Subject: Volleyball launching machine for clubs

We supply sports equipment to volleyball clubs and federations. Coaches ask for a machine that serves and attacks like a strong player. It should be a volleyball launching machine that the coach stands on, feeding it by hand. We expect to sell 100 a year.

It throws match balls of 210 mm and 270 g at up to 120 km/h, one every 2 seconds, with topspin or backspin. The lowest release height is 2.6 m or less, and one person raises it by 1.1 m, by hand and with under 50 N. It must stay where it is left. It aims 75 degrees to either side, and from 40 degrees below level to 60 above. With the platform empty it should also lob backward, to 120 degrees, but it must never come to aim at the coach by accident.

The platform and its steps carry 150 kg, with at least 20 balls at hand. People will pull on anything they can grip, with about 200 N. It must not tip on a 5 degree ramp with the coach aboard. Gaps that close should follow ISO 13854, feet included, and the coach needs a stop control within reach at every height.

One person rolls it through doors 1 m wide and 3 m high; whatever comes off by hand may be taken off first. Parked, it is at most 1.7 m long, and it weighs no more than 250 kg. It works in dry halls, must not mark floors or balls, and runs 8 hours without a socket. Our chargers are for 24 V, and the drive may take 700 W in total.

We know your shop as a tube and sheet-metal fabricator with a small machine room. You have no dedicated press tools, and your tumbler takes only small pieces, so large ones are deburred by hand.

## Design

**What a fast ball asks**

At 120 km/h (33.3 m/s) a 0.27 kg ball carries 0.5 x 0.27 x 33.3² = 150 J and kicks back with 0.27 x 33.3 = 9 N s. One every 2 s is only 75 W on average, but it is wanted within milliseconds, so the energy has to be stored. Compressed air would need a compressor and a tank. A single wheel against a plate always spins the ball the same way. Two wheels that turn in opposite senses, each with its own speed, give topspin, backspin or none.

I take 240 mm wheels straight on the shafts of two 350 W, 24 V motors. At 3,700 rpm the rim runs at pi x 0.24 x 3,700 / 60 = 46.5 m/s, which leaves room for slip. Rim and tread of one wheel weigh about 2.2 kg and move at some 41 m/s, so they hold 0.5 x 2.2 x 41² = 1,850 J. A ball takes a small part of that, and the motors restore it. A belt drive would add pulleys and tension and gain nothing at this speed.

Grip depends on how hard the ball is squeezed, and I can't calculate that well. The motors therefore slide 16 mm each in slots, which sets the gap anywhere from 160 to 128 mm. I estimate about 138 km/h at the narrow end, still to be tested.

The hubs are sand-cast A356, turned all over so that they run true. The rubber tread is cured onto three grooves in the rim. Both motors pass through one 100 x 30 mm tube, the head bar. The wheels overhang on its free side, so lid and wheel come off without touching the bar.

**Putting the coach beside the ball**

The platform could hang on the mast alone, but then the coach's whole weight would bend the tube that carries the head. The steps are needed anyway, so I let a ladder carry much of it. The base is an H of 80 x 40 x 4 mm tube on four braked castors. A mast stands on the front beam, and a brace runs to it from the rear beam. Two bent loops of 25 mm square tube stand on the rear beam and carry four rungs and the platform, whose top is 1.35 m up. The mast takes its share through two bosses under the platform.

A rung is a 20 mm square bar, 685 mm long. With 1,500 N in the middle it sees 1,500 x 685 / 4 = 257 N m, or 193 MPa, which S355 bears. A screw and a spring pin at each end keep it from turning.

The baskets hang outside the loops, with their rims 0.84 m above the deck. Inside they are 424 x 774 mm, which takes two by three balls a layer and two layers, so 24 in all. They come off with two knobs each, which leaves a base 790 mm wide.

**Raising the head and keeping it there**

Column, console, arm and head load the lift with about 500 N. A winch and rope would pull only one way and let the column jam. Telescoping tubes need matched sizes and hide the rack. I let a 60 x 30 x 5 mm column slide in front of the mast, in two acetal guides about 180 mm apart. Their windows are milled to suit each lot of tube.

Guides 250 mm apart would carry a push more easily. But the column must still reach the lower one when it is raised, and so its foot would come down to 54 mm above the floor, which clears toes (50) but not a foot (120). With the lower guide 70 mm higher and the column shorter by as much, 54 + 70 x cos 8.5 = 123 mm are left. The gear unit sits between the guides, with the crank's axis 1.36 m up.

Mast and column lean back 8.5 degrees. Over the 1,112 mm stroke this brings the head 164 mm toward the coach, and the ring that he feeds ends 2.06 m above the deck. Aimed 40 degrees down, it stands 165 x sin 40 = 106 mm higher; whether he can feed it there is to be tested.

A bought module 2 rack is screwed to the column. An 18-tooth pinion, a 48-tooth gear and a 17-tooth rack pinion give 40 mm a turn. On a 160 mm crank that is 500 x 40 / (2 pi x 160) = 20 N before friction, and 28 turns for the full stroke.

A ratchet alone would have to be released to lower the head, and then the load is free. I use a load-pressure brake: the crank's hub sits on a left-hand thread, and the load itself screws it against two linings on a ratchet. Cranking down eases it; letting go tightens it. It stays dry, because oil would take away the friction it lives on.

A 200 N push at the top of the raised head acts 2.3 m above the upper guide. That is 460 N m, about 75 MPa in the column, whose S355 yields at 355, and 460 / 0.18 = 2,560 N on a guide. Each shot bends the column too, and its fatigue at the rack's screw holes is still to be worked out.

**Aiming, but not at the coach**

A bent 40 mm tube arm swings on a 25 mm spigot, and the head tilts on a 25 mm pin. All run in plastic bushes, as they turn slowly and by hand. A knob's cone point wedges in the spigot's groove and clamps the swing. Disc springs on a lining hold the tilt. I reckon on 15 N m each.

The ball's path crosses the tilt axis, so equal wheels don't turn the tilt. It passes 22.5 mm beside the pan axis, though: 9 N s x 0.0225 m within about 10 ms is 20 N m, more than the knob holds.

Pegs in half-circle slots end both movements: 90 degrees to each side, and -45 to 135 degrees of tilt. Past 90 the shot crosses the platform. A label would be forgotten, so an M8 screw with a dog point stands in the tilt peg's way at 70 degrees. Even with the head lowest, the ball then passes a 1.75 m coach's head height (3,100 - 2,314) / tan 70 = 286 mm in front of the tilt axis. To lob backward, someone stops the wheels, clears the platform and backs the screw off four turns with a key.

**Power and cables**

Two 12 V, 55 Ah batteries sit in a case that straddles the spine, where their 31 kg helps stability. One supply cable climbs the mast, with slack for the lift, to the console on the column. Two motor cables hang in loops and run through the arm. With the lift down they hang just outside the crank's circle; whether they stay clear of it as the arm swings is to be tested. The stop button drops a relay, which cuts off the drives and puts a resistor across them as a brake.

**Making and assembling a hundred**

The frame is sawn or bent tube and laser-cut plate, welded and powder-coated. Covers are laser-cut and folded on standard brake tools. Small pieces are tumbled; deck, channel, guard bands and boxes are brushed. Motors, castors, rack, crank, bushes, switches and batteries are bought.

Base, mast and brace are bolted first. The column slides in from above, and the gear unit follows, built on the bench. Then come the left loop, platform, rungs and right loop, and last arm, head, console, batteries and baskets. For service, the crank casing comes off with four screws once the crank is off, and the console's lid with another four.

**Against the brief**

- Speed 120 km/h: to be tested, as is one ball every 2 s at that speed. Spin both ways: met.
- Height: met, from 2.31 m. The travel is 1,112 x cos 8.5 = 1.10 m, with nothing to spare.
- Crank under 50 N: 20 N plus friction, to be tested. The brake's hold is to be tested too.
- Aim: met, with 90 degrees to each side, -45 to 70, and 135 with the screw backed off. Near 90 degrees, a shot aimed down from the lowest setting can clip a basket, so the pan's slot must end nearer 75. Never at the coach by accident: met on the platform while the screw is home, but nothing forces anyone to set it back, and whoever cranks the lift stands in front of the wheels. A spring bolt must replace the screw, so that it shuts by itself as the head comes forward, and a locked cover must free the crank only once the wheels stand, and hold the drive off until it is shut again.
- Coach of 150 kg: met for the rungs; the platform is to be tested. On the lowest rung he stands behind the rear castors and puts most of the 370 kg on those two, each good for 200 kg. On an uneven floor one front castor can hang free. A rear one then takes 370 / 2 = 185 kg, and 206 with him 100 mm to one side: missed. Stronger castors are needed, and are to be tested. 24 balls: met.
- Pulls of 200 N: met for the column; guides, arm, pivots, baskets and frame are to be tested.
- Ramp: with the centre of mass about 1.65 m up and castors swung inward to 315 mm, it tips near 11 degrees, or 7 if the coach stands 250 mm to one side. To be tested.
- ISO 13854: met for feet, with 123 mm under the lowered column where 120 are needed. Missed for fingers (25) and hands (100): both stops of the lift close to nothing, and with the lift down the arm passes a loop's front leg at about 20 mm. The stops need covers, and the front legs must move back. The other closing gaps are to be tested.
- Stop control: missed at the lowest setting, where it is 0.3 m above the deck and the coach must crouch. It is at 1.4 m with the lift raised. A second one must go on a loop's top rail, wired in series. Its cable has to follow the lift, clear of the coach and the swinging head.
- Doors: met, 915 mm wide with the castors swung sideways and 2.65 m high. Length 1.50 m and mass 220 kg: met as drawn, but all that is still to be added must fit into 30 kg. Rolling it alone: to be tested.
- 24 V: met. 700 W: met. At 18 A a motor the drive would take 2 x 18 A x 24 V = 864 W for moments under full load, so I set the controller to 12 A each: 2 x 12 x 28.8 = 691 W even at the charger's 28.8 V. That slows the wheels' recovery. Eight hours allow at most 1,320 / 8 = 165 W on average, to be tested. Marks on floor and balls: to be tested.

Other weak spots: fast shots can walk the aim a little unless the coach holds the handle. The head must shift 22.5 mm along the tilt axis, to bring the ball's path over the pan axis. The feed ring guides a hand but doesn't keep it from the wheels. After a stop the wheels still run for over 15 seconds. A closed feed must replace the ring and carry its handle: one stroke of a hand-worked pusher shuts the opening over the ball, and only then frees the way to the wheels. It has to clear console and pan pivot as the head tilts, and feeding a ball every 2 s through it is to be tested. The platform is open at the rear and, beside the column, at the front. It needs a self-closing gate at the rear and rails at the front, which have to clear the swinging head. The side rails end 0.83 m above the deck, where ISO 14122-3 asks for 1.1 m, and must be raised.

None of these changes is in the model that follows yet. Gate, rails, closed feed, bolt, crank cover, second stop button, castors, front legs, stop covers, pan slot and head offset hold up its release.

design.py (build123d, millimetres) builds the pieces and their assembly, and ends with product, the parts list, where each made piece names the folder of its shop programs. Its other words: bodies: what moves as one, the first standing still; joins: how the copies of a body hold; joints: a tree, each at 0 in the pose drawn; stops: copies that meet at the end of a range; couples: gears, screws, belts and cables; followers: pushed along until they touch; rolls: how it runs on the floor; springs: their two ends; cables: drawn only; order: each copy with the way it comes from, and how far; show: about six seconds of the product at work; along: threaded on before the wire is fixed; carries: the load of its use; yearly: how many are made in a year; spec: the ratings, loads, sizes and flows of such a product; drives: what moves each axis; tools: tool points with their payload. Part 1 of 4:

FILE: design.py
"""Two-wheel volleyball launcher on a mobile platform ladder. The shot leaves toward -y."""

import math

from build123d import *


# ---------------------------------------------------------------- sizes

PITCH = {2.5: 0.45, 3: 0.5, 4: 0.7, 5: 0.8, 6: 1, 8: 1.25, 10: 1.5, 12: 1.75, 16: 2}  # ISO metric coarse
CLEAR = {2.5: 2.9, 3: 3.4, 4: 4.5, 5: 5.5, 6: 6.6, 8: 9, 12: 13}  # clearance holes
LEAD_IN = 0.5
VENT = 4  # vents of closed tubes
SHEET, SHEET_R = 1.5, 1.5  # covers and guards: thickness, inner bend radius
EDGE_BREAK = 0.3  # cut edges of pieces that are too large to tumble are broken by brushing

# Tubes: width, height, wall, corner radius
BEAM = (80, 40, 4, 6)
MAST = (70, 40, 5, 7.5)
COLUMN = (60, 30, 5, 7.5)
RAIL = (25, 25, 3, 4.5)
BAR = (100, 30, 3, 4.5)
PLUG_HEAD, PLUG_DEEP, PLUG_GRIP = 5, 12, 0.04
CLINCH_HOLE = 8.7  # self-clinching nut M6
RIVET_NUT = (9, 11, 12)  # M6, in walls too thin to tap: body, countersunk head, length when set

# Base
CASTOR_D, CASTOR_W, CASTOR_H, CASTOR_TRAIL, CASTOR_X = 125, 32, 155, 40, 355
BEAM_LENGTH, WHEELBASE = 780, 1050
BEAM_Z = CASTOR_H + BEAM[1] / 2
BASE_TOP = CASTOR_H + BEAM[1]
SPINE_LENGTH = WHEELBASE - BEAM[0]
FOOT, FOOT_BOLT_X = (160, 80, 6), 58
CRUSH_SLEEVE = (14, 2.5)  # keeps the bolts from crushing the beams
EYES = [(22, 60), (22, 620)]  # anchors of the cord over the battery case

# Side frames, ladder and platform
FRAME_X, FRAME_R = 355, 90
SHOE, SHOE_X, SHOE_BOLT = (90, 76, 5), 328, (298, 20)
FRAME_LOW, FRAME_TOP = BASE_TOP + SHOE[2] + RAIL[1] / 2, 2165
LADDER_FOOT_Y, LADDER_LEAN, FRONT_LEAN, DIAGONAL_RISE = 1315, 14.5, 10, 46.5
KNEE_Y, KNEE_Z = -5, 1095
BUTT_GAP = 1  # root gap of a loop's closing weld
MID_RAIL_Z = 1864
SPACER_LENGTH = RAIL[0] - RAIL[2]  # welded in all round and dressed flush, so that the stile keeps its outer wall
RUNG, RUNG_FIRST, RUNG_PITCH, RUNG_COUNT = 20, 308, 257, 4
RUNG_Z = [RUNG_FIRST + k * RUNG_PITCH for k in range(RUNG_COUNT)]
SPRING_PIN_D, SPRING_PIN_L, SPRING_PIN_WALL, SPRING_PIN_CHAMFER, SPRING_PIN_SLOT = 4, 16, 0.8, 0.75, 0.48  # ISO 8752
RUNG_PIN_DEEP, RUNG_PIN_OFF = 12, 6.5  # a spring pin keeps each end of a rung from turning
INNER_WIDTH = 2 * FRAME_X - RAIL[0]
DECK_Z, DECK_T, DECK_INSET = RUNG_FIRST + RUNG_COUNT * RUNG_PITCH, 3, 8
NOTCH_X, NOTCH_Y = 67.5, 320  # the deck's notch round mast and brace
END_TAP, BAR_EDGE = 22, 1.5


def tan(angle):
    return math.tan(math.radians(angle))


def polar(radius, angle):
    return radius * math.cos(math.radians(angle)), radius * math.sin(math.radians(angle))


def stile_y(z):
    return LADDER_FOOT_Y - (z - FRAME_LOW) * tan(LADDER_LEAN)


def leg_y(z):
    return KNEE_Y + (z - KNEE_Z) * tan(FRONT_LEAN)


FRAME_PATH = [(0, y, z) for y, z in [
    (WHEELBASE + BUTT_GAP / 2, FRAME_LOW), (LADDER_FOOT_Y, FRAME_LOW), (stile_y(FRAME_TOP), FRAME_TOP), (leg_y(FRAME_TOP), FRAME_TOP),
    (KNEE_Y, KNEE_Z), (KNEE_Y + (KNEE_Z - FRAME_LOW) / tan(DIAGONAL_RISE), FRAME_LOW), (WHEELBASE - BUTT_GAP / 2, FRAME_LOW)]]
MID_RAIL_FROM = leg_y(MID_RAIL_Z) + RAIL[0] / 2 / polar(1, FRONT_LEAN)[0]
MID_RAIL_LENGTH = stile_y(MID_RAIL_Z) - RAIL[0] / 2 / polar(1, LADDER_LEAN)[0] - MID_RAIL_FROM
DECK_FRONT, DECK_REAR = leg_y(DECK_Z), stile_y(DECK_Z)
DECK_RAIL_LENGTH = DECK_REAR - DECK_FRONT - RAIL[0]
FRONT_BAR_LENGTH = INNER_WIDTH / 2 - NOTCH_X

# Baskets, about the middle of the hoop, x outward; the cloth hangs without folds
HOOP, HOOP_R, HOOP_D = (440, 790), 60, 14
HOOP_X, HOOP_Y = 598, 474
TAB, TAB_Y, BASKET_KNOB_STUD = (42, 44, 6), (-176, 176), 20
HOOP_Z = FRAME_TOP + RAIL[1] / 2 + TAB[2] + HOOP_D / 2
TAB_HOLE_X = -RAIL[0] / 2 + TAB[0] / 2
STRUT_LENGTH, STRUT_X = 400, FRAME_X + (RAIL[0] + HOOP_D) / 2  # hangs under each tab and leans on the mid rail
CLOTH, SLEEVE_R, SLEEVE_SLANT, HEM = 1, HOOP_D / 2 + 0.2, 20, 14
BAG_DEPTH, BAG_WINDOW, BAG_R, BAG_SAG, SEAM = 460, 92, 45, 45, 12
BAG = [side - 2 * (SLEEVE_R + CLOTH) for side in HOOP]  # inside the walls

# Mast: x across, y up along it, z forward from its front face
MAST_LEAN, MAST_TOP = 8.5, 1312
ON_MAST = Location((0, -BEAM[0] / 2, BASE_TOP), (90 - MAST_LEAN, 0, 0))
MAST_BOTTOM = (FOOT[2] + MAST[1] / 2 * polar(1, MAST_LEAN)[1]) / polar(1, MAST_LEAN)[0]
PAD, PAD_FROM = (110, 350, 8), 957
BRACE_PLATE, BRACE_PLATE_FROM = (110, 305, 6), 1000
BRACE_BOLTS = [(x, y) for y in (1030, 1290) for x in (-45, 45)]
BRACE_RISE, BRACE_FOOT_Y = 54.5, 1056
BRACE_MITRE = BRACE_RISE - MAST_LEAN
BRACE_FACE = -(MAST[1] + PAD[2] + BRACE_PLATE[2])
BRACE_START = Vector(0, BRACE_FOOT_Y, BASE_TOP + FOOT[2])
BRACE_LENGTH = (BRACE_FACE - (ON_MAST.inverse() * Pos(BRACE_START)).position.Z) / polar(1, BRACE_MITRE)[0]
BOSS, BOSS_LENGTH, BOSS_HOLE, BEARER_X = 20, 60, 9, NOTCH_X + RAIL[0] / 2  # the platform lies on two bosses; their wide holes take up its scatter
BOSS_WASHER = (6.4, 17, 3)  # DIN 7349
BOSS_Z = DECK_Z - (RAIL[1] + BOSS) / 2
BOSS_AT = (BOSS_Z - BASE_TOP + MAST[1] / 2 * polar(1, MAST_LEAN)[1]) / polar(1, MAST_LEAN)[0]
BOSS_Y = (ON_MAST * Pos(0, BOSS_AT, -MAST[1] / 2)).position.Y
CLIPS_AT, CLIP_X = (430, 860), 14  # clips of the supply cable

# Lift
LIFT_DOWN, LIFT_UP = 222, 890  # 1,100 of height; the column stops over 120 above the floor, the gap for feet of ISO 13854
CHANNEL_W, CHANNEL_LEG, CHANNEL_T, CHANNEL_FROM, CHANNEL_LENGTH = 124, 78, 4, 912, 400
CASING_FROM_Z, CASING_FRONT, CASING_FLAP, CASING_PLAY = 6, 149, 68, 0.1
CASING_DEPTH, CASING_LIP = CASING_FRONT - CASING_FROM_Z, 14  # the far side is welded to a lip
CASING_SCREWS = [(y, 44) for y in (18, 383)]
COLUMN_Z, COLUMN_FROM = 23, 148
GUIDE_W, GUIDE_T, GUIDE_FRONT, GUIDE_PLAY, GUIDE_SCREW_Z = CHANNEL_W - 2 * CHANNEL_T - 0.2, 25, 76, 0.3, (24, 62)  # the window suits each lot of tube
GUIDE_CORNER, GUIDE_CHAMFER, RACK_ROOM = 5.5, 1.5, 2  # the rack leaves the lower guide near the top, and finds its way back in
STOP_HEAD, STOP_NUT = 13, (28, 15, 10)
STOP_SCREW_AT = COLUMN_FROM + STOP_NUT[0] / 2
STOP_BLOCK, STOP_BLOCK_X, STOP_LUG, BEAD_ROOM = (20, 30, 8), COLUMN[0] / 2 + 1.5, (20, 14, 8), 3.5
STOP_BLOCKS_AT = (STOP_SCREW_AT + STOP_HEAD / 2 + LIFT_UP, CHANNEL_FROM + CHANNEL_LENGTH - STOP_BLOCK[0])
GUIDES_AT = (STOP_BLOCKS_AT[0] + STOP_BLOCK[0] + BEAD_ROOM, STOP_BLOCKS_AT[1] - BEAD_ROOM - GUIDE_T)
STOP_LUG_AT = STOP_BLOCKS_AT[1] + STOP_BLOCK[0] + LIFT_DOWN
RACK, RACK_X, RACK_MODULE, RACK_TEETH, RACK_BELOW = 20, -5, 2, 230, 143.5  # to stay in mesh at the top
RACK_PITCH = math.pi * RACK_MODULE
RACK_LENGTH = RACK_TEETH * RACK_PITCH
RACK_SCREWS, RACK_SCREW_X = [20 + 234 * k for k in range(7)], -2.5
RACK_PINION, GEAR_MODULE, GEAR_TEETH, CRANK_PINION, BACKLASH = 17, 1.5, 48, 18, 0.2
CRANK_AT, CRANK_RADIUS, CRANK_SQUARE = 1150, 160, 14
CENTRES = GEAR_MODULE * (GEAR_TEETH + CRANK_PINION) / 2
OUTPUT_X = RACK_X + RACK / 2 - RACK_MODULE + RACK_MODULE * RACK_PINION / 2
OUTPUT_Y = math.sqrt(CENTRES**2 - OUTPUT_X**2)
MESH_ANGLE = math.degrees(math.atan2(OUTPUT_Y, OUTPUT_X))
GEAR_TURN = (MESH_ANGLE + 180 - 360 / GEAR_TEETH * (0.5 - MESH_ANGLE * CRANK_PINION / 360)) % (360 / GEAR_TEETH)
RACK_FROM = CRANK_AT + OUTPUT_Y - math.radians(GEAR_TURN) * RACK_MODULE * RACK_PINION / 2 - RACK_BELOW * RACK_PITCH
LIFT_PER_DEGREE = math.radians(RACK_MODULE * RACK_PINION / 2) * CRANK_PINION / GEAR_TEETH
PLATE_Y, INNER_PLATE_Z, INNER_PLATE_T, OUTER_PLATE_Z, OUTER_PLATE_T = (-38, 112), 60, 10, 136, 6
PLATE_SCREW_Y = (-4, 78)
POSTS, PAWL_AT = [(-44, -24), (44, -24), (44, 98)], (-32, 52)
POST_D, POST_SPIGOT, POST_SPIGOT_LENGTH, POST_LENGTH = 16, 11, 5, OUTER_PLATE_Z - INNER_PLATE_Z - INNER_PLATE_T
SMALL_BUSH, LARGE_BUSH, BRAKE_BUSH = (12, 18, 12, 24, 3), (16, 22, 16, 28, 3), (20, 26, 15, 32, 3)  # bore, seat, length, flange, its thickness
SHAFT_PLAY = 0.05
RACK_PINION_Z, RACK_PINION_W = 39, 17.8
GEAR_Z, GEAR_W, GEAR_HUB, SHAFT_SHOULDER = 73.2, 15, (28, 30), 132.8
BRAKE_Z, CRANK_Z, CRANK_HUB, CRANK_SEAT, SET_SCREW = 91, 152, 40, 27, (6, 12)
KEY, KEY_SHAFT, KEY_HUB, GEAR_KEY_LENGTH = 5, 3, 2.3, 25  # DIN 6885
CLIP_GROOVE, CLIP_GROOVE_W = 15.2, 1.1  # DIN 471, 16 x 1
DISC_D, DISC_T, KEYED_T, KEYED_SEAT, KEYED_FLATS, PACK_THREAD = 46, 3, 5, 22, 17, 16  # friction packs of brake and tilt
DISC_SPRING, TILT_SPRING_H, TILT_SPRINGS, THIN_NUT = (31.5, 16.3, 1.25), 1.55, 3, 8  # DIN 2093 B, free height 2.15
RATCHET_TIP, RATCHET_ROOT, RATCHET_TEETH, RATCHET_T = 33, 28, 12, 6
RATCHET_Z = BRAKE_Z + KEYED_T + DISC_T
# Load-pressure brake: the crank's hub sits on a left-hand thread of the pinion shaft, and the load screws it against the ratchet's two discs.
# It tightens as the load grows and as the discs wear, and holds from a friction of 0.08; cranking down eases it off.
BRAKE_FACE, BRAKE_PLAY = RATCHET_Z + RATCHET_T + DISC_T, 0.5
BRAKE_SEAT_END, BRAKE_THREAD, BRAKE_RELIEF = BRAKE_FACE - 1, (BRAKE_FACE + 3, BRAKE_FACE + 17), 13.4
BRAKE_FLANGE_T, BRAKE_BARREL, BRAKE_RECESS, BRAKE_TAPPED = 6, 26, 2, 20
TAIL_D, TAIL_THREAD, TAIL_WASHER = 10, (8, 16), (8.4, 21, 4)
PAWL_BOSS, PAWL_EYE, PAWL_ANCHOR = 13, (22, 3), (-10, 100)
SPRING_Z, SPRING_WIRE, ANCHOR_GROOVE, ANCHOR_TIP = RATCHET_Z + RATCHET_T + 8, 0.6, 3, 1
HOOK_OUT = (ANCHOR_GROOVE + SPRING_WIRE) / 2
SPRING_SPAN = PAWL_ANCHOR[1] - PAWL_AT[1] - PAWL_EYE[1] + 2 * HOOK_OUT
PAWL_SPRING = dict(wire=SPRING_WIRE, outer=6, active_coils=46, free_length=39, fitted_length=SPRING_SPAN, ends="hooks")

# Top of the column
BRACKET_Z, BRACKET_FROM, PAN_Y, PAN_NOW, PAN_SWING = 1993, 2, 30, 6, 90
BRACKET_TOP = BRACKET_Z + COLUMN[1] / 2
COLUMN_LENGTH = (BRACKET_Z - COLUMN[1] / 2 - BASE_TOP - COLUMN_Z * polar(1, MAST_LEAN)[1]) / polar(1, MAST_LEAN)[0] - COLUMN_FROM
PIVOT_D, PIVOT_BUSH, PIVOT_OUTER = 25, (25, 28, 16.5, 35, 1.5), 50  # bushes
PEG_D, PEG_LENGTH, PEG_DEEP, PEG_R, PEG_SLOT = 6, 20, 15, 20.7, 6.6  # stop pegs
PAN_PEG = 270  # in front, so that its slot leaves the bracket whole between spigot and column
PIVOT_GRIP, SPIGOT_PROUD = 0.03, 5  # spigot and tilt pin are pressed into both walls of their tubes; the spigot's end takes a 4 mm fillet weld
SPIGOT_SHANK, SPIGOT_GROOVE, SPIGOT_GROOVE_W, SPIGOT_GROOVE_R = 24, 20, 3, 2  # the groove is rounded, as each shot bends the spigot
PAN_KNOB_STUD, KNOB_TIP, KNOB_REACH = 40, 2, 10.7  # the stud's cone wedges under the groove's flank, and draws the socket down on the pan disc
SOCKET_H, PAN_DISC_T, PLAIN_BUSH_LENGTH = 48, 1.5, 15
SOCKET_Z = BRACKET_TOP + PAN_DISC_T

# Arm and head, about the pan axis: x along the wheels' axes, y rearward
ARM_D, ARM_WALL, ARM_R, ARM_OUT, ARM_RISE, ARM_END = 40, 5, 78, -325, 455, -186  # each shot twists the arm at its cable holes
ARM_Z = SOCKET_Z + SOCKET_H / 2
ARM_START = -math.sqrt((PIVOT_OUTER / 2) ** 2 - (ARM_D / 2) ** 2) + 1
ARM_PATH = [(ARM_START, 0, 0), (ARM_OUT, 0, 0), (ARM_OUT, 0, ARM_RISE), (ARM_END, 0, ARM_RISE)]
ARM_INLET, ARM_OUTLET, ARM_HOLE_DEEP, GROMMET_HOLE, GROMMET_BORE = -226, -216, 14, 25, 18  # the inlet swings clear of the bracket's end; the motors' plugs pass the holes
TILT_Z, TILT_RANGE = ARM_Z + ARM_RISE + (ARM_D + PIVOT_OUTER) / 2, (-45, 135)
TILT_PEG = 180 - sum(TILT_RANGE) / 2
TILT_LIMIT, LIMIT_TURNS = 70, 4  # a screw in the peg's way keeps the shot off the platform; backed off with a key, it frees the rest of the range
LIMIT_D, LIMIT_LENGTH, LIMIT_DOG, LIMIT_NUT = 8, 30, (5.5, 4), (11, 12, 13)  # its ISO 4753 long dog point, and its rivet nut
LIMIT_R, LIMIT_SEAT = PEG_R + PEG_SLOT / 2, 6  # the peg presses the dog point into a half-round seat in the slot's outer flank
LIMIT_AHEAD = math.degrees(math.acos((PEG_R ** 2 + LIMIT_R ** 2 - ((PEG_D + LIMIT_DOG[0]) / 2) ** 2) / (2 * PEG_R * LIMIT_R)))
LIMIT_AT = polar(LIMIT_R, TILT_PEG + TILT_LIMIT + LIMIT_AHEAD)
BAR_X, BAR_LENGTH, BAR_CAP_T, WHEEL_Z = -152, 506, 2, 200
BAR_WINDOW, TIE_SLOT, TIE_SLOT_Z = (82, 94), (34, 5), -100
BAR_NEAR, BAR_FAR = BAR_X - BAR[1] / 2, BAR_X + BAR[1] / 2
SLEEVE_LENGTH, SLEEVE_RECESS, PIN_PROUD, PIN_END, PIN_SHORT = 70, 2, 3, 32, 1.5
SLEEVE_X = BAR_NEAR - PIVOT_BUSH[4]
PIN_ROOT = PIN_PROUD + BAR[1]
PIN_LENGTH = PIN_ROOT + PIVOT_BUSH[4] + SLEEVE_LENGTH - PIN_SHORT
POT_D, POT_WALL, POT_LENGTH, POT_FLOOR_T = 100, 3, 83, 6
MOTOR_TRAVEL, POT_SHIFT = 16, 6  # each motor slides toward the ball in slots, so the gap is set from 160 to 128
MOTOR_X = BAR_FAR + POT_LENGTH
MOTOR_D, MOTOR_LENGTH, MOTOR_SPIGOT, MOTOR_PCD, MOTOR_SHAFT, MOTOR_SHOULDER = 72, 222, 25, 56, 19, 12
WHEEL_KEY, WHEEL_KEY_SHAFT, WHEEL_KEY_HUB, WHEEL_KEY_LENGTH = 6, 3.5, 2.8, 16  # DIN 6885, for the 19 mm shaft
MOTOR_HOLES = [polar(MOTOR_PCD / 2, 45 + 90 * k) for k in range(4)]
SENSOR_R, SENSOR_LENGTH, SENSOR_GAP, SENSOR_SLOT = 42, 45, 2, 16
SENSOR_AT = (SENSOR_R - 0.5, -MOTOR_TRAVEL / 2)
LEAD_PLUG, LEAD_THREAD, SENSOR_PLUG = (16, 34), (14, 8), (10, 24)
TIE, TIE_Z = (4.8, 1.3), -163
WHEEL_D, WHEEL_W, TREAD_EDGE, TREAD_CROWN = 240, 110, 8, 1
HUB_D, HUB_RIM, HUB_WEB, HUB_BOSS, HUB_BOSS_LENGTH, HUB_FILLET, MAGNET = 210, 6, 12, 40, 8, 3, (6, 3)
HUB_GROOVE, HUB_GROOVES_Z = (6, 2), [WHEEL_W / 2 + 30 * k for k in (-1, 0, 1)]  # key the tread to the rim
SUPPORT_RING = (MOTOR_SHAFT + 0.1, 26, 1.5)  # DIN 988, between the shaft's shoulder and the hub
WHEEL_WASHER = (6.4, 28, 5)
WHEEL_X = MOTOR_X + MOTOR_SHOULDER + SUPPORT_RING[2] + HUB_BOSS_LENGTH
GUARD_R, GUARD_W, GUARD_DISC_T, GUARD_EDGE, GUARD_PEAK = 140, 165, 3, 72, (25, 102)
GUARD_OPENING = math.degrees(math.asin(GUARD_EDGE / GUARD_R))
GUARD_NOTCH, GUARD_NOTCHES = (12, 8), [90 + 75 * k for k in (-1.5, -0.5, 0.5, 1.5)]
NUT_POST_D, NUT_POST_LENGTH, NUT_POST_TAP = 10, 20, 13  # welded screw posts
GUARD_POSTS = [polar(GUARD_R - SHEET - NUT_POST_D / 2, angle) for angle in (-15, 90, 195)]
BALL_X = WHEEL_X + WHEEL_W / 2
STRAP, STRAP_Y, STRAP_Z, STRAP_NOTCH = (222, 78, 6), 67, 32, 38
STRAP_BOLTS = [(y, STRAP_Z + z) for y in (-32, 32) for z in (-24, 24)]
RING_ROD, RING_R, RING_Y, RING_LOW, RING_HIGH = 14, 65, 165, -116, 146
RING_HALF = BALL_X - BAR_FAR - STRAP[2] - RING_ROD / 2
HANDLE_HALF, HANDLE_LENGTH, HANDLE_DROP, HANDLE_R = 76, 165, 12, 30

# Console: x to the operator's right, y up the panel, z toward the operator
CONSOLE, CONSOLE_TILT, CONSOLE_AT, PANEL_T = (214, 166, 113), 21, (0, 279, 1861), 2
ON_CONSOLE = Location(Plane(CONSOLE_AT, x_dir=(-1, 0, 0), z_dir=(0, *polar(1, CONSOLE_TILT))))
CONSOLE_PLATE, CONSOLE_PLATE_FROM, CONSOLE_SCREW_Y = (60, 231, 5), -74, (-52, 52)
PANEL_RIM, PANEL_PLAY, WALL_SHORT = 14, 0.5, 1.5  # the panel is a folded lid that lies on the posts
BRACKET_LENGTH = CONSOLE_AT[1] - CONSOLE_PLATE[2] / polar(1, CONSOLE_TILT)[0] - (BRACKET_Z - CONSOLE_AT[2]) * tan(CONSOLE_TILT) - BRACKET_FROM
CONSOLE_POSTS, CONSOLE_POST_LENGTH = [(i * 99, j * 73) for i in (-1, 1) for j in (-1, 1)], CONSOLE[2] - SHEET
CONSOLE_VENT, CONSOLE_VENTS_Y = (40, 4), [j * y for j in (-1, 1) for y in (30, 40, 50, 60)]  # in the far wall
SOCKETS_X, SOCKET_POLES, SOCKETS_Z, CONNECTOR_D, PIN_R, PLUG_LENGTH = (78, 0, -78), (5, 5, 2), 60, 20, 5.5, 74
STANDOFF_D, STANDOFF_H, BOARD_T, BOARD_HOLE, BOARD_EDGE = 4.2, 12, 1.6, 3.2, 4.5
CONTROL_BOARD, CONTROL_AT, ACCESS_HOLE = (72, 104), (0, 20), 13
ACCESS_AT = (0, CONSOLE_SCREW_Y[1] - CONTROL_AT[1])  # the upper console screw is driven through the control board
POWER_BOARD, POWER_AT = (56, 88), [(65, 28), (-65, 28)]
HEAT_BLOCK, HEAT_PAD, HEAT_AT = (20, 20, 10), 0.75, (9, -9)  # leads the transistors' heat into the box
RELAY_AT, CONTROL_FUSE_AT, STUD = (-48, -40), (-95, -23), (4, 10)
RESISTOR, RESISTOR_EAR, RESISTOR_STUD_X, RESISTOR_Z = (140, 40, 20), 12, (-64, 64), 24
POWER_PADS = {"supply -": (-13.6, -38), "supply +": (-6.4, -38), "motor +": (6.4, -38), "motor -": (13.6, -38), "signal": (0, 39)}
CONTROL_PLUGS = {"display": (0, 45), "keys": (-21, 27), "lamps": (0, -22), "power 1": (30, 14), "power 2": (-30, 14),
                 "sensor 1": (18, -45), "sensor 2": (2, -45), "supply": (-16, -45), "switch": (-30, -30), "relay": (-30, -14), "stop": (30, -26)}
DISPLAY_AT, DISPLAY_WINDOW, DISPLAY_HOLES, DISPLAY_STANDOFF = (0, 48), (66, 18), (75, 31), 10
KEYS_AT, SWITCH_AT, STOP_AT, LAMPS_AT = [(-72, 52), (-72, 22), (72, 52), (72, 22), (0, -30)], (-65, -35), (65, -35), [(-14, 6), (14, 6)]
KEY_D, LAMP_D, STOP_D = 16, 12, 22

# Battery case, about the middle of its underside
CASE, CASE_Y, CASE_Z, CASE_T = (434, 238, 200), 386, 108, 2.5
TRAY_T, TRAY_LIP, TRAY_HALF = 3, 34, 42
SADDLE = BASE_TOP - CASE_Z
TRAY_W, TRAY_LENGTH = CASE[1] - 2 * CASE_T - 2, CASE[0] - 2 * CASE_T  # the cover's ends spring over the lips
CASE_SCREW_Y, CASE_SCREW_Z = (-76, 76), 22
BATTERY, BATTERY_X, TERMINAL_Y, TERMINAL_H = (135, 229, 172), 130, 90, 6
BATTERY_STOP, BATTERY_PLAY = (8, 100), 1
CLAMP, CLAMP_POST_X, FOAM, FOAM_SQUEEZE = (320, 30, 8), (-28, 28), (60, 30, 6), 2
CLAMP_POST_LENGTH = BATTERY[2] + FOAM[2] - FOAM_SQUEEZE - SADDLE
CARRY_ROD, CARRY_SPAN, CARRY_H, CARRY_R = 8, 136, 56, 14
GLAND_Z, GLAND_D, CHARGE_Z = 166, 25, 122
FUSE, FUSE_HOLLOW, FUSE_AT, FUSE_SCREW_Y, FUSE_LEAD_Y = (30, 84, 26), 4, (-68, -58), (-36, 36), (-18, 18)
LEAD_GROMMET, LUG_T, LUG_LENGTH, POST_FUSE_LENGTH = (14, 10, 2), 1, 26, 42  # grommet: hole, bore, flange

LOW = (Align.CENTER, Align.CENTER, Align.MIN)
HIGH = (Align.CENTER, Align.CENTER, Align.MAX)
UP, DOWN, LEFT, RIGHT, FORE, AFT = (0, 0, 1), (0, 0, -1), (-1, 0, 0), (1, 0, 0), (0, -1, 0), (0, 1, 0)


# ---------------------------------------------------------------- features


def hole(at, along, d, depth, tap=False, blind=False, sink=0, ream=False, pitch=None):
    """A drilled hole; tapped ones have the thread's diameter, and a blind one is drilled three pitches deeper."""
    return dict(at=at, along=along, d=d, depth=depth, tap=tap, blind=blind, sink=sink, ream=ream, pitch=pitch or PITCH.get(d))


def tap_drill(d, pitch):
    return round(d - pitch + 0.001, 1)


def drill(holes):
    for h in holes:
        with Locations(Plane(h["at"], z_dir=h["along"])):
            Cylinder(h["d"] / 2, h["depth"], align=LOW, mode=Mode.SUBTRACT)
            if h["sink"]:
                Cone(h["sink"] / 2, h["d"] / 2, (h["sink"] - h["d"]) / 2, align=LOW, mode=Mode.SUBTRACT)
            if h["blind"]:
                core, depth = (tap_drill(h["d"], h["pitch"]), h["depth"] + 3 * h["pitch"]) if h["tap"] else (h["d"], h["depth"] + 1)
                Cylinder(core / 2, depth, align=LOW, mode=Mode.SUBTRACT)
                with Locations((0, 0, depth)):
                    Cone(core / 2, 0, 0.3 * core, align=LOW, mode=Mode.SUBTRACT)


def break_edges(sheet, t, size):
    """Breaks the cut edges of a sheet piece on both faces, but for its round holes."""
    across = lambda edge: math.isclose(edge.length, t, abs_tol=0.01)
    if size:
        rims = [face for face in sheet.faces() if any(map(across, face.edges()))]
        chamfer([edge for rim in rims for edge in rim.edges() if not across(edge) and not edge.is_closed], size)


def rivet_hole(at, along, wall, nut=RIVET_NUT):
    return hole(at, along, nut[0], wall + 1, sink=nut[1])


def spacer_holes(at, along):
    """A screw's way across a square tube; its spacer passes the near wall."""
    return [hole(at, along, CLEAR[8], RAIL[0]), hole(at, along, CRUSH_SLEEVE[0] + 0.2, RAIL[2] + 1)]


def tube_section(w, h, wall, r, plane=Plane.XY):
    with BuildSketch(plane) as section:
        RectangleRounded(w, h, r)
        RectangleRounded(w - 2 * wall, h - 2 * wall, r - wall, mode=Mode.SUBTRACT)
    return section.sketch


def half_section(points):
    """The outline of a turned piece, from (diameter, z) points."""
    with BuildSketch(Plane.XZ) as section:
        Polygon(*[(d / 2, z) for d, z in points], align=None)
    return section.sketch


def folded_section(points, t, r, plane):
    """The section of sheet that is bent square at each of the points of its middle line."""
    points = [Vector(p) for p in points]
    runs = [(b - a).normalized() for a, b in zip(points, points[1:])]
    lefts = [Vector(-run.Y, run.X) for run in runs]
    shifts = [lefts[0], *(a + b for a, b in zip(lefts, lefts[1:])), lefts[-1]]
    faces = [[p + shift * (side * t / 2) for p, shift in zip(points, shifts)] for side in (1, -1)]
    with BuildSketch(plane) as section:
        Polygon(*faces[0], *faces[1][::-1], align=None)
        for k, (a, b) in enumerate(zip(runs, runs[1:]), 1):
            inner, outer = faces if a.cross(b).Z > 0 else faces[::-1]
            for corner, radius in ((inner[k], r), (outer[k], r + t)):
                fillet(section.vertices().sort_by_distance(corner)[0], radius)
    return section.sketch


def gear_section(module, teeth, plane):
    """Involute teeth of 20 degrees, one of them on +x."""
    pitch = module * teeth / 2
    base, tip, root = polar(pitch, 20)[0], pitch + module, pitch - 1.25 * module
    involute = lambda r: math.degrees(math.sqrt((r / base) ** 2 - 1) - math.acos(base / r))
    half = lambda r: math.degrees((math.pi * module - BACKLASH) / (4 * pitch)) + involute(pitch) - involute(max(r, base))
    foot = root + 0.3 * module
    flank = [(root, half(foot) + math.degrees(0.22 * module / root))] + [(r, half(r)) for r in (foot, (foot + pitch) / 2, pitch, tip)]
    with BuildSketch(plane) as section:
        with BuildLine():
            for k in range(teeth):
                middle = 360 * k / teeth
                rising, falling = ([polar(r, middle + side * angle) for r, angle in flank] for side in (-1, 1))
                for points in (rising, falling):
                    Polyline(*points[:2])
                    ThreePointArc(points[1], points[3], points[4])
                Line(rising[-1], falling[-1])
                Line(falling[0], polar(root, middle + 360 / teeth - flank[0][1]))
        make_face()
    return section.sketch


def peg_slot(plane, middle):
    """The slot in which a stop peg swings through half a turn."""
    spare = math.degrees((PEG_SLOT - PEG_D) / 2 / PEG_R)
    with BuildSketch(plane) as slot:
        SlotArc(Edge.make_circle(PEG_R, start_angle=middle - 90 + spare, end_angle=middle + 90 - spare), PEG_SLOT)
    return slot.sketch


def slotted(d):
    """The slot for something of that diameter that slides with a motor, from the origin toward -y."""
    with BuildSketch() as slot:
        with Locations((0, -MOTOR_TRAVEL / 2)):
            SlotCenterToCenter(MOTOR_TRAVEL, d, rotation=90)
    return slot.sketch


def loop(width, low, high, start):
    """A rectangular loop in XY, closed by a butt weld at x = start on its lower side."""
    return [(start + BUTT_GAP / 2, low, 0), (width / 2, low, 0), (width / 2, high, 0), (-width / 2, high, 0), (-width / 2, low, 0), (start - BUTT_GAP / 2, low, 0)]


def bent_rod(points, radius, d, wall=0):
    with BuildPart() as rod:
        with BuildLine() as path:
            FilletPolyline(*points, radius=radius)
        with BuildSketch(Plane(points[0], z_dir=Vector(points[1]) - Vector(points[0]))):
            Circle(d / 2)
            if wall:
                Circle(d / 2 - wall, mode=Mode.SUBTRACT)
        sweep(path=path.wire())
    return rod.part


def plate(size, corner, holes=(), edge=0):
    """A laser-cut plate, standing on z = 0, with plain holes (x, y, d)."""
    with BuildPart() as part:
        with BuildSketch():
            RectangleRounded(size[0], size[1], corner)
            for x, y, d in holes:
                with Locations((x, y)):
                    Circle(d / 2, mode=Mode.SUBTRACT)
        extrude(amount=size[2])
        break_edges(part, size[2], edge)
    return part.part


def tube(d, wall, length):
    with BuildPart() as part:
        with BuildSketch():
            Circle(d / 2)
            Circle(d / 2 - wall, mode=Mode.SUBTRACT)
        extrude(amount=length)
    return part.part


# ---------------------------------------------------------------- base

CASTOR_HOLES = [hole((x, 0, -BEAM[1] / 2), UP, CLEAR[12], BEAM[2] + 1) for x in (-CASTOR_X, CASTOR_X)]
FRONT_BEAM_HOLES = CASTOR_HOLES + [hole((x, 0, BEAM[1] / 2), DOWN, CRUSH_SLEEVE[0] + 0.2, BEAM[1]) for x in (-FOOT_BOLT_X, FOOT_BOLT_X)]
SHOE_BOLTS = [(i * SHOE_BOLT[0], j * SHOE_BOLT[1]) for i in (-1, 1) for j in (-1, 1)]
REAR_BEAM_HOLES = FRONT_BEAM_HOLES + [hole((x, y, BEAM[1] / 2), DOWN, CRUSH_SLEEVE[0] + 0.2, BEAM[1]) for x, y in SHOE_BOLTS]
SPINE_HOLES = [rivet_hole((x, y - BEAM[0] / 2, BEAM[1] / 2), DOWN, BEAM[2]) for x, y in EYES]


def beam(holes):
    with BuildPart() as part:
        extrude(tube_section(*BEAM, Plane.YZ), BEAM_LENGTH / 2, both=True)
        drill(holes)
    return part.part


def make_front_beam():
    return beam(FRONT_BEAM_HOLES)


def make_rear_beam():
    return beam(REAR_BEAM_HOLES)


def make_spine():
    with BuildPart() as part:
        extrude(tube_section(*BEAM, Plane.XZ), SPINE_LENGTH, dir=AFT)
        chamfer(part.faces().filter_by(Axis.Y).edges(), EDGE_BREAK)
        drill(SPINE_HOLES)
    return part.part


def make_crush_sleeve():
    return tube(*CRUSH_SLEEVE, BEAM[1])


def make_foot_plate():
    return plate(FOOT, 6, [(x, 0, CLEAR[8]) for x in (-FOOT_BOLT_X, FOOT_BOLT_X)])


# ---------------------------------------------------------------- side frames, ladder, platform

FRAME_BOLTS = [(stile_y(z), z) for z in RUNG_Z] + [(DECK_FRONT, DECK_Z), (DECK_REAR, DECK_Z)]
RAIL_VENT = [hole((0, 60, -RAIL[1] / 2), UP, VENT, RAIL[2] + 1)]
BEARER_HOLES = [rivet_hole((0, BOSS_Y - DECK_FRONT - RAIL[0] / 2, -RAIL[1] / 2), UP, RAIL[2])]
RUNG_PIN_HOLES = [hole((end * INNER_WIDTH / 2, -RUNG_PIN_OFF, RUNG_PIN_OFF), (-end, 0, 0), SPRING_PIN_D, RUNG_PIN_DEEP - 1, blind=True) for end in (-1, 1)]


def frame_holes(side):
    across = [h for at in FRAME_BOLTS for h in spacer_holes((side * RAIL[0] / 2, *at), (-side, 0, 0))]
    pins = [hole((-side * RAIL[0] / 2, stile_y(z) - RUNG_PIN_OFF, z + RUNG_PIN_OFF), (side, 0, 0), SPRING_PIN_D + 0.2, RAIL[2] + 1) for z in RUNG_Z]
    return across + pins + [rivet_hole((0, HOOP_Y + y, FRAME_TOP + RAIL[1] / 2), DOWN, RAIL[2]) for y in TAB_Y]


def end_taps(length, ends=(-1, 1)):
    return [hole((end * length / 2, 0, 0), (-end, 0, 0), 8, END_TAP, tap=True, blind=True) for end in ends]


def make_left_side_frame():
    with BuildPart() as part:
        with BuildLine() as path:
            FilletPolyline(*FRAME_PATH, radius=FRAME_R)
        sweep(tube_section(*RAIL, Plane(FRAME_PATH[0], x_dir=RIGHT, z_dir=AFT)), path.wire())
        drill(frame_holes(-1))
    return part.part


def make_right_side_frame():
    with BuildPart() as part:
        mirror(make_left_side_frame(), Plane.YZ)
    return part.part


def make_frame_spacer():
    return tube(*CRUSH_SLEEVE, SPACER_LENGTH)


def make_frame_shoe():
    return plate(SHOE, 5, [(SHOE_BOLT[0] - SHOE_X, j * SHOE_BOLT[1], CLEAR[8]) for j in (-1, 1)])


def make_mid_rail():
    with BuildPart() as part:
        extrude(tube_section(*RAIL, Plane.XZ.offset(RAIL[1])), MID_RAIL_LENGTH + 2 * RAIL[1], dir=AFT)
        split(bisect_by=Plane((0, 0, 0), z_dir=(0, 1, -tan(FRONT_LEAN))))
        split(bisect_by=Plane((0, MID_RAIL_LENGTH, 0), z_dir=(0, -1, -tan(LADDER_LEAN))))
        drill(RAIL_VENT)
    return part.part


def square_bar(length, side, ends):
    with BuildPart() as part:
        with BuildSketch(Plane.YZ):
            RectangleRounded(side, side, BAR_EDGE)
        extrude(amount=length / 2, both=True)
        drill(end_taps(length, ends))
    return part.part


def make_rung():
    with BuildPart() as part:
        add(square_bar(INNER_WIDTH, RUNG, (-1, 1)))
        drill(RUNG_PIN_HOLES)
    return part.part


def make_deck_rear_bar():
    return square_bar(INNER_WIDTH, RAIL[0], (-1, 1))


def make_deck_front_bar():
    return square_bar(FRONT_BAR_LENGTH, RAIL[0], (1,))


def deck_rail(holes):
    with BuildPart() as part:
        extrude(tube_section(*RAIL, Plane.XZ), DECK_RAIL_LENGTH, dir=AFT)
        drill(holes)
    return part.part


def make_deck_side_rail():
    return deck_rail(RAIL_VENT)


def make_deck_bearer():
    return deck_rail(BEARER_HOLES)


def make_deck(edge=EDGE_BREAK):  # its top face, with a gritted coat
    length = DECK_REAR - DECK_FRONT + RAIL[0] - 2 * DECK_INSET
    with BuildPart() as part:
        with BuildSketch() as flat:
            Rectangle(INNER_WIDTH - 2 * DECK_INSET, length, align=(Align.CENTER, Align.MIN))
            Rectangle(2 * (NOTCH_X + DECK_INSET), NOTCH_Y - DECK_FRONT, align=(Align.CENTER, Align.MIN), mode=Mode.SUBTRACT)
            fillet(flat.vertices(), 6)
        extrude(amount=DECK_T)
        break_edges(part, DECK_T, edge)
    return part.part


# ---------------------------------------------------------------- baskets

HOOP_PATH = loop(HOOP[0], -HOOP[1] / 2, HOOP[1] / 2, 0)


def make_basket_hoop():
    return bent_rod(HOOP_PATH, HOOP_R, HOOP_D)


def make_hoop_tab():
    return plate(TAB, 4, [(-TAB_HOLE_X, 0, CLEAR[6])])


def make_hoop_strut():
    with BuildPart() as part:
        Cylinder(HOOP_D / 2, STRUT_LENGTH, align=HIGH)
    return part.part


def sleeve_section(foot):
    """A bag wall that rises from z = foot, goes over the hoop at the origin and is sewn down on its outside (+y)."""
    r, turn = SLEEVE_R + CLOTH / 2, 4
    lap = -r + CLOTH
    x0, z0 = polar(r, -SLEEVE_SLANT)
    x1 = lap + turn - polar(turn, SLEEVE_SLANT)[0]
    z1 = z0 - (x0 - x1) / tan(SLEEVE_SLANT)
    z2 = z1 - polar(turn, SLEEVE_SLANT)[1]
    half, lap = CLOTH / 2, lap + 0.05
    with BuildSketch(Plane.YZ) as section:
        with BuildLine():
            ends = []
            for s in (half, -half):
                down = (x1 + 0.05 + polar(s, -SLEEVE_SLANT)[0], z1 + polar(s, -SLEEVE_SLANT)[1] + 0.05 / tan(SLEEVE_SLANT))
                flat = (lap + s, z2 + 0.05 / tan(SLEEVE_SLANT))
                Line((-r - s, foot), (-r - s, 0))
                ThreePointArc((-r - s, 0), (0, r + s), polar(r + s, -SLEEVE_SLANT))
                Line(polar(r + s, -SLEEVE_SLANT), down)
                RadiusArc(down, flat, -(turn - s))
                Line(flat, (flat[0], flat[1] - HEM))
                ends.append(((-r - s, foot), (flat[0], flat[1] - HEM)))
            for a, b in zip(*ends):
                Line(a, b)
        make_face()
    return section.sketch


def long_panel(notches):
    with BuildPart() as part:
        with BuildSketch(Plane.XZ.offset(SLEEVE_R)):
            with Locations((0, -BAG_WINDOW)):
                Rectangle(BAG[1] - 2 * BAG_R, BAG_DEPTH - BAG_WINDOW, align=(Align.CENTER, Align.MAX))
        extrude(amount=CLOTH)
        extrude(sleeve_section(-BAG_WINDOW), HOOP[1] / 2 - HOOP_R, both=True)
        for x in notches:
            with Locations((x, 0, 2 * HOOP_D)):
                Box(TAB[1] + 6, 4 * HOOP_D, 2 * HOOP_D + 16, align=HIGH, mode=Mode.SUBTRACT)
                with Locations((0, -SLEEVE_R, 0)):
                    Box(TAB[1] + 6, 2 * HOOP_D, 2 * HOOP_D + BAG_WINDOW, align=(Align.CENTER, Align.MIN, Align.MAX), mode=Mode.SUBTRACT)
    return part.part


def make_bag_outer_panel():
    return long_panel([])


def make_bag_inner_panel():
    return long_panel(TAB_Y)


def make_bag_end_panel():
    x, y = BAG[0] / 2 + 1.5 * CLOTH + 0.05, -SLEEVE_R - CLOTH / 2
    back = y - CLOTH / 2 - BAG_R - SEAM
    with BuildPart() as part:
        extrude(folded_section([(-x, back), (-x, y), (x, y), (x, back)], CLOTH, BAG_R, Plane.XY.offset(-BAG_DEPTH)), BAG_DEPTH - BAG_WINDOW, dir=UP)
        extrude(sleeve_section(-BAG_WINDOW), HOOP[0] / 2 - HOOP_R, both=True)
    return part.part


def bag_dish(inset, rim):
    """The sagging floor of a bag as a solid, from its seam at z = 0."""
    with BuildPart() as part:
        for drop, step in ((0, 0), (0.4, 22), (0.75, 70), (1, 150)):
            with BuildSketch(Plane.XY.offset(-drop * (BAG_SAG - inset) + (1 - drop) * inset * 0.7)):
                RectangleRounded(BAG[0] - 0.1 - 2 * (inset + step), BAG[1] - 0.1 - 2 * inset - 3.2 * step, BAG_R + 1 - inset + step / 15)
        loft(ruled=True)
        extrude(part.faces().sort_by(Axis.Z)[-1], rim - inset * 0.7)
    return part.part


def make_bag_floor():  # a flat panel that sags under the balls; it is formed to that shape here
    with BuildPart() as part:
        add(bag_dish(0, SEAM))
        add(bag_dish(CLOTH, SEAM + 1), mode=Mode.SUBTRACT)
    return part.part


# ---------------------------------------------------------------- mast and brace

MAST_HOLES = [hole((CLIP_X, y, -MAST[1] / 2), UP, 4, MAST[2], tap=True) for y in (at - MAST_BOTTOM for at in CLIPS_AT)]
PAD_HOLES = [hole((x, y - PAD_FROM - PAD[1] / 2, PAD[2]), DOWN, 8, PAD[2], tap=True) for x, y in BRACE_BOLTS]
BRACE_HOLES = [hole((0, 120, MAST[1] / 2), DOWN, VENT, MAST[2] + 1)]
BOSS_HOLES = [hole((BEARER_X - MAST[0] / 2, 0, BOSS / 2), DOWN, BOSS_HOLE, BOSS)]


def make_mast():
    with BuildPart() as part:
        extrude(tube_section(*MAST, Plane.XZ.offset(MAST[1])), MAST_TOP - MAST_BOTTOM + MAST[1], dir=AFT)
        split(bisect_by=Plane((0, 0, 0), z_dir=(0, 1, tan(MAST_LEAN))))
        drill(MAST_HOLES)
    return part.part


def make_mast_pad(edge=EDGE_BREAK):
    with BuildPart() as part:
        add(plate(PAD, 6, edge=edge))
        drill(PAD_HOLES)
    return part.part


def make_platform_boss():
    with BuildPart() as part:
        with BuildSketch(Plane.YZ):
            RectangleRounded(BOSS, BOSS, BAR_EDGE)
        extrude(amount=BOSS_LENGTH)
        drill(BOSS_HOLES)
    return part.part


def make_brace():
    with BuildPart() as part:
        extrude(tube_section(*MAST, Plane.XZ.offset(MAST[1])), BRACE_LENGTH + 3 * MAST[1], dir=AFT)
        split(bisect_by=Plane((0, 0, 0), z_dir=(0, 1, -tan(90 - BRACE_RISE))))
        split(bisect_by=Plane((0, BRACE_LENGTH, 0), z_dir=(0, -1, -tan(BRACE_MITRE))))
        drill(BRACE_HOLES)
    return part.part


def make_brace_plate(edge=EDGE_BREAK):
    return plate(BRACE_PLATE, 6, [(x, y - BRACE_PLATE_FROM - BRACE_PLATE[1] / 2, CLEAR[8]) for x, y in BRACE_BOLTS], edge)


# ---------------------------------------------------------------- lift

GUIDE_SCREWS = [(at + GUIDE_T / 2, z) for at in GUIDES_AT for z in GUIDE_SCREW_Z]
PLATE_SCREWS = [(CRANK_AT + y, INNER_PLATE_Z + INNER_PLATE_T / 2) for y in PLATE_SCREW_Y]
CHANNEL_HOLES = [hole((i * CHANNEL_W / 2, y - CHANNEL_FROM, z), (-i, 0, 0), CLEAR[5], CHANNEL_T, sink=11.3) for i in (-1, 1) for y, z in GUIDE_SCREWS + PLATE_SCREWS]
CHANNEL_HOLES += [hole((i * CHANNEL_W / 2, y, z), (-i, 0, 0), 4, CHANNEL_T, tap=True) for i in (-1, 1) for y, z in CASING_SCREWS]
GUIDE_HOLES = [hole((i * GUIDE_W / 2, z, GUIDE_T / 2), (-i, 0, 0), 5, 14, tap=True, blind=True) for i in (-1, 1) for z in GUIDE_SCREW_Z]
COLUMN_HOLES = [hole((RACK_X + RACK_SCREW_X, RACK_FROM + y - COLUMN_FROM, COLUMN[1] / 2), DOWN, 5, COLUMN[2], tap=True) for y in RACK_SCREWS]
COLUMN_HOLES += [hole((-COLUMN[0] / 2, STOP_SCREW_AT - COLUMN_FROM, 0), RIGHT, 8.4, COLUMN[2] + 1)]
STOP_NUT_HOLES = [hole((0, 0, 0), UP, 8, STOP_NUT[2], tap=True)]
RACK_HOLES = [hole((RACK_SCREW_X, y, RACK / 2), DOWN, CLEAR[5], RACK, sink=11.3) for y in RACK_SCREWS]


def plate_seats(t, crank_bush, output_bush, face, along):
    seats = [((0, 0), crank_bush[1]), ((OUTPUT_X, OUTPUT_Y), output_bush[1])] + [(at, POST_SPIGOT) for at in (*POSTS, PAWL_AT)]
    return [hole((*at, face), along, d, t, ream=True, sink=d + 2 * LEAD_IN) for at, d in seats]


INNER_PLATE_HOLES = plate_seats(INNER_PLATE_T, SMALL_BUSH, LARGE_BUSH, INNER_PLATE_T, DOWN)
INNER_PLATE_HOLES += [hole((i * GUIDE_W / 2, y, INNER_PLATE_T / 2), (-i, 0, 0), 5, 14, tap=True, blind=True) for i in (-1, 1) for y in PLATE_SCREW_Y]

OUTER_PLATE_HOLES = plate_seats(OUTER_PLATE_T, BRAKE_BUSH, SMALL_BUSH, 0, UP) + [hole((*PAWL_ANCHOR, OUTER_PLATE_T), DOWN, 4, OUTER_PLATE_T, tap=True)]


def make_lift_channel(edge=EDGE_BREAK):
    x, z = (CHANNEL_W - CHANNEL_T) / 2, CHANNEL_T / 2
    with BuildPart() as part:
        extrude(folded_section([(-x, CHANNEL_LEG), (-x, z), (x, z), (x, CHANNEL_LEG)], CHANNEL_T, CHANNEL_T, Plane.XZ), CHANNEL_LENGTH, dir=AFT)
        break_edges(part, CHANNEL_T, edge)
        drill(CHANNEL_HOLES)
    return part.part


def make_stop_block():
    return plate(STOP_BLOCK, 0.5)


def make_stop_lug():
    return plate(STOP_LUG, 0.5)


def make_stop_nut():  # welded into the column's foot
    with BuildPart() as part:
        add(plate(STOP_NUT, 0.5))
        drill(STOP_NUT_HOLES)
    return part.part


def tray(width, length, sides, end, t, r, edge=0):
    """A sheet tray on z = 0, open upward: its sides and ends rise to those heights."""
    x, y, z = (width - t) / 2, (length - t) / 2, t / 2
    with BuildPart() as part:
        for half, heights, plane, run in ((x, sides, Plane.XZ, length), (y, (end, end), Plane.YZ, width)):
            with BuildPart() as channel:
                extrude(folded_section([(-half, heights[0]), (-half, z), (half, z), (half, heights[1])], t, r, plane), run / 2 - t - r, both=True)
                break_edges(channel, t, edge)
    return part.part


def make_crank_casing(edge=EDGE_BREAK):
    """Front face on z = 0, about the middle of the channel's length."""
    width = CHANNEL_W + 2 * (CASING_PLAY + SHEET)
    with BuildPart() as part:
        add(tray(width, CHANNEL_LENGTH + 2 * SHEET, (CASING_LIP, CASING_DEPTH), CASING_FLAP, SHEET, SHEET_R, edge))
        drill([hole((0, CRANK_AT - CHANNEL_FROM - CHANNEL_LENGTH / 2, 0), UP, BRAKE_BUSH[1] + 3, SHEET)])
        drill([hole((-width / 2, y - CHANNEL_LENGTH / 2, CASING_FRONT - z), RIGHT, CLEAR[4], width) for y, z in CASING_SCREWS])
    return part.part


def make_casing_side(edge=EDGE_BREAK):
    width = CASING_DEPTH - CASING_LIP
    return plate((width, CHANNEL_LENGTH - 2 * SHEET_R, SHEET), 0.5, [(z - CASING_FROM_Z - width / 2, y - CHANNEL_LENGTH / 2, CLEAR[4]) for y, z in CASING_SCREWS], edge)


def guide_outline():
    with BuildSketch() as outline:
        with Locations((0, CHANNEL_T)):
            Rectangle(GUIDE_W, GUIDE_FRONT - CHANNEL_T, align=(Align.CENTER, Align.MIN))
        fillet(outline.vertices(), CHANNEL_T + 1)
    return outline.sketch


def guide_openings():
    with BuildSketch() as column:
        with Locations((0, COLUMN_Z)):
            RectangleRounded(COLUMN[0] + 2 * GUIDE_PLAY, COLUMN[1] + 2 * GUIDE_PLAY, GUIDE_CORNER)
    with BuildSketch() as rack:
        with Locations((RACK_X, COLUMN_Z)):
            RectangleRounded(RACK + 2 * RACK_ROOM, COLUMN[1] / 2 + RACK + GUIDE_CORNER, GUIDE_CORNER, align=(Align.CENTER, Align.MIN))
    return column.sketch, rack.sketch


def guide_window():
    with BuildSketch() as window:
        add(guide_openings())
    return window.sketch


def make_column_guide():
    with BuildPart() as part:
        extrude(guide_outline(), GUIDE_T)
        extrude(guide_window(), GUIDE_T, mode=Mode.SUBTRACT)
        chamfer(part.faces().sort_by(Axis.Z)[0].inner_wires()[0].edges(), GUIDE_CHAMFER)
        drill(GUIDE_HOLES)
    return part.part


def make_column():
    with BuildPart() as part:
        extrude(tube_section(*COLUMN, Plane.XZ), COLUMN_LENGTH + COLUMN[1], dir=AFT)
        split(bisect_by=Plane((0, COLUMN_LENGTH, 0), z_dir=(0, -1, -tan(MAST_LEAN))))
        chamfer(part.faces().sort_by(Axis.Y)[0].edges(), EDGE_BREAK)
        drill(COLUMN_HOLES)
    return part.part


def make_rack():
    line, width = RACK / 2 - RACK_MODULE, lambda height: RACK_PITCH / 4 - BACKLASH / 4 - height * tan(20)
    tooth = [(-1.25 * RACK_MODULE, -1), (RACK_MODULE, -1), (RACK_MODULE, 1), (-1.25 * RACK_MODULE, 1)]
    teeth = [(line + height, (k + 0.5) * RACK_PITCH + side * width(height)) for k in range(RACK_TEETH) for height, side in tooth]
    with BuildPart() as part:
        with BuildSketch():
            Polygon((-RACK / 2, 0), (teeth[0][0], 0), *teeth, (teeth[0][0], RACK_LENGTH), (-RACK / 2, RACK_LENGTH), align=None)
        extrude(amount=RACK / 2, both=True)
        drill(RACK_HOLES)
    return part.part


def gear_plate(t, holes):
    with BuildPart() as part:
        with BuildSketch():
            with Locations((0, sum(PLATE_Y) / 2)):
                RectangleRounded(GUIDE_W, PLATE_Y[1] - PLATE_Y[0], 5)
        extrude(amount=t)
        drill(holes)
    return part.part


def make_inner_gear_plate():
    return gear_plate(INNER_PLATE_T, INNER_PLATE_HOLES)


def make_outer_gear_plate():
    return gear_plate(OUTER_PLATE_T, OUTER_PLATE_HOLES)


def steps_outline(steps, start):
    """Turned steps (diameter, end) from z = start, with a lead-in at both ends."""
    points, z = [], start
    for d, end in steps:
        points += [(d, z), (d, end)]
        z = end
    (first, _), (last, _) = points[0], points[-1]
    return [(first - 2 * LEAD_IN, start), (first, start + LEAD_IN), *points[1:-1], (last, z - LEAD_IN), (last - 2 * LEAD_IN, z)]


def turned(outline, bore=None):
    """A turned piece from its outer line, and its inner line if it has one."""
    inside = bore[::-1] if bore else [(0, outline[-1][1]), (0, outline[0][1])]
    with BuildPart() as part:
        revolve(half_section(outline + inside), Axis.Z)
    return part.part


POST_OUTLINE = steps_outline([(POST_SPIGOT - 0.03, 0), (POST_D - SHAFT_PLAY, POST_LENGTH), (POST_SPIGOT - 0.03, POST_LENGTH + POST_SPIGOT_LENGTH)], -POST_SPIGOT_LENGTH)
POST_HOLES = [hole((0, 0, z), along, 8, 18, tap=True, blind=True) for z, along in ((-POST_SPIGOT_LENGTH, UP), (POST_LENGTH + POST_SPIGOT_LENGTH, DOWN))]
PAWL_GROOVES = [RATCHET_Z - INNER_PLATE_Z - INNER_PLATE_T + z for z in (-CLIP_GROOVE_W - 0.1, RATCHET_T + 0.1)]
OUTPUT_GROOVE, GEAR_KEY_Z = GEAR_Z + GEAR_HUB[1], GEAR_Z + GEAR_HUB[1] / 2
OUTPUT_OUTLINE = steps_outline([(RACK_MODULE * (RACK_PINION + 2), RACK_PINION_Z + RACK_PINION_W), (LARGE_BUSH[0] - SHAFT_PLAY, SHAFT_SHOULDER), (SMALL_BUSH[0] - SHAFT_PLAY, 145)], RACK_PINION_Z)
CRANK_END = CRANK_Z + CRANK_SEAT
TAIL_END = CRANK_END + BRAKE_PLAY
CRANK_OUTLINE = steps_outline([(SMALL_BUSH[0] - SHAFT_PLAY, GEAR_Z), (GEAR_MODULE * (CRANK_PINION + 2), BRAKE_Z), (KEYED_SEAT, BRAKE_SEAT_END),
                               (PACK_THREAD, BRAKE_THREAD[1]), (TAIL_D - SHAFT_PLAY, TAIL_END), (TAIL_THREAD[0], TAIL_END + TAIL_THREAD[1])], INNER_PLATE_Z + 1)
BRAKE_HUB_OUTLINE = steps_outline([(DISC_D, BRAKE_FACE + BRAKE_FLANGE_T), (BRAKE_BARREL, SHAFT_SHOULDER - BRAKE_PLAY), (BRAKE_BUSH[0] - SHAFT_PLAY, CRANK_END)], BRAKE_FACE)
BRAKE_HUB_RECESS = [(KEYED_SEAT + 1, BRAKE_FACE), (KEYED_SEAT + 1, BRAKE_FACE + BRAKE_RECESS), (TAIL_D, BRAKE_FACE + BRAKE_RECESS)]
BRAKE_HUB_HOLES = [hole((0, 0, BRAKE_FACE), UP, PACK_THREAD, BRAKE_TAPPED, tap=True, blind=True)]
PAWL_HOLES = [hole((*PAWL_EYE, RATCHET_T), DOWN, 4, RATCHET_T, tap=True)]
GEAR_BORE = LARGE_BUSH[0]


def groove_ring(z, floor=CLIP_GROOVE, width=CLIP_GROOVE_W):
    return half_section([(floor, z), (2 * floor, z), (2 * floor, z + width), (floor, z + width)])


def keyed_flats(start, end):
    """The two flats that drive a keyed washer."""
    with Locations([(i * (KEYED_FLATS - SHAFT_PLAY + KEYED_SEAT) / 2, 0, start) for i in (-1, 1)]):
        Box(KEYED_SEAT, KEYED_SEAT, end - start, align=LOW, mode=Mode.SUBTRACT)


def make_gear_post():
    with BuildPart() as part:
        add(turned(POST_OUTLINE))
        drill(POST_HOLES)
    return part.part


def make_pawl_post():
    with BuildPart() as part:
        add(make_gear_post())
        for z in PAWL_GROOVES:
            revolve(groove_ring(z), Axis.Z, mode=Mode.SUBTRACT)
    return part.part


def cut_teeth(module, teeth, z, width):
    """The gaps between the teeth of a turned blank."""
    with BuildPart() as gaps:
        with Locations((0, 0, z)):
            Cylinder(module * (teeth + 4) / 2, width, align=LOW)
        extrude(gear_section(module, teeth, Plane.XY.offset(z)), width, dir=UP, mode=Mode.SUBTRACT)
    return gaps.part


def keyseat(d, z, length, width=KEY, deep=KEY_SHAFT):
    with BuildSketch(Plane((d / 2 - deep, 0, z), x_dir=UP, z_dir=RIGHT)) as seat:
        SlotOverall(length, width)
    return seat.sketch


def make_rack_pinion_shaft():
    with BuildPart() as part:
        add(turned(OUTPUT_OUTLINE))
        add(cut_teeth(RACK_MODULE, RACK_PINION, RACK_PINION_Z, RACK_PINION_W), mode=Mode.SUBTRACT)
        revolve(groove_ring(OUTPUT_GROOVE), Axis.Z, mode=Mode.SUBTRACT)
        extrude(keyseat(GEAR_BORE, GEAR_KEY_Z, GEAR_KEY_LENGTH), KEY, mode=Mode.SUBTRACT)
    return part.part


def bore_outline(d, start, end):
    return [(d + 2 * LEAD_IN, start), (d, start + LEAD_IN), (d, end - LEAD_IN), (d + 2 * LEAD_IN, end)]
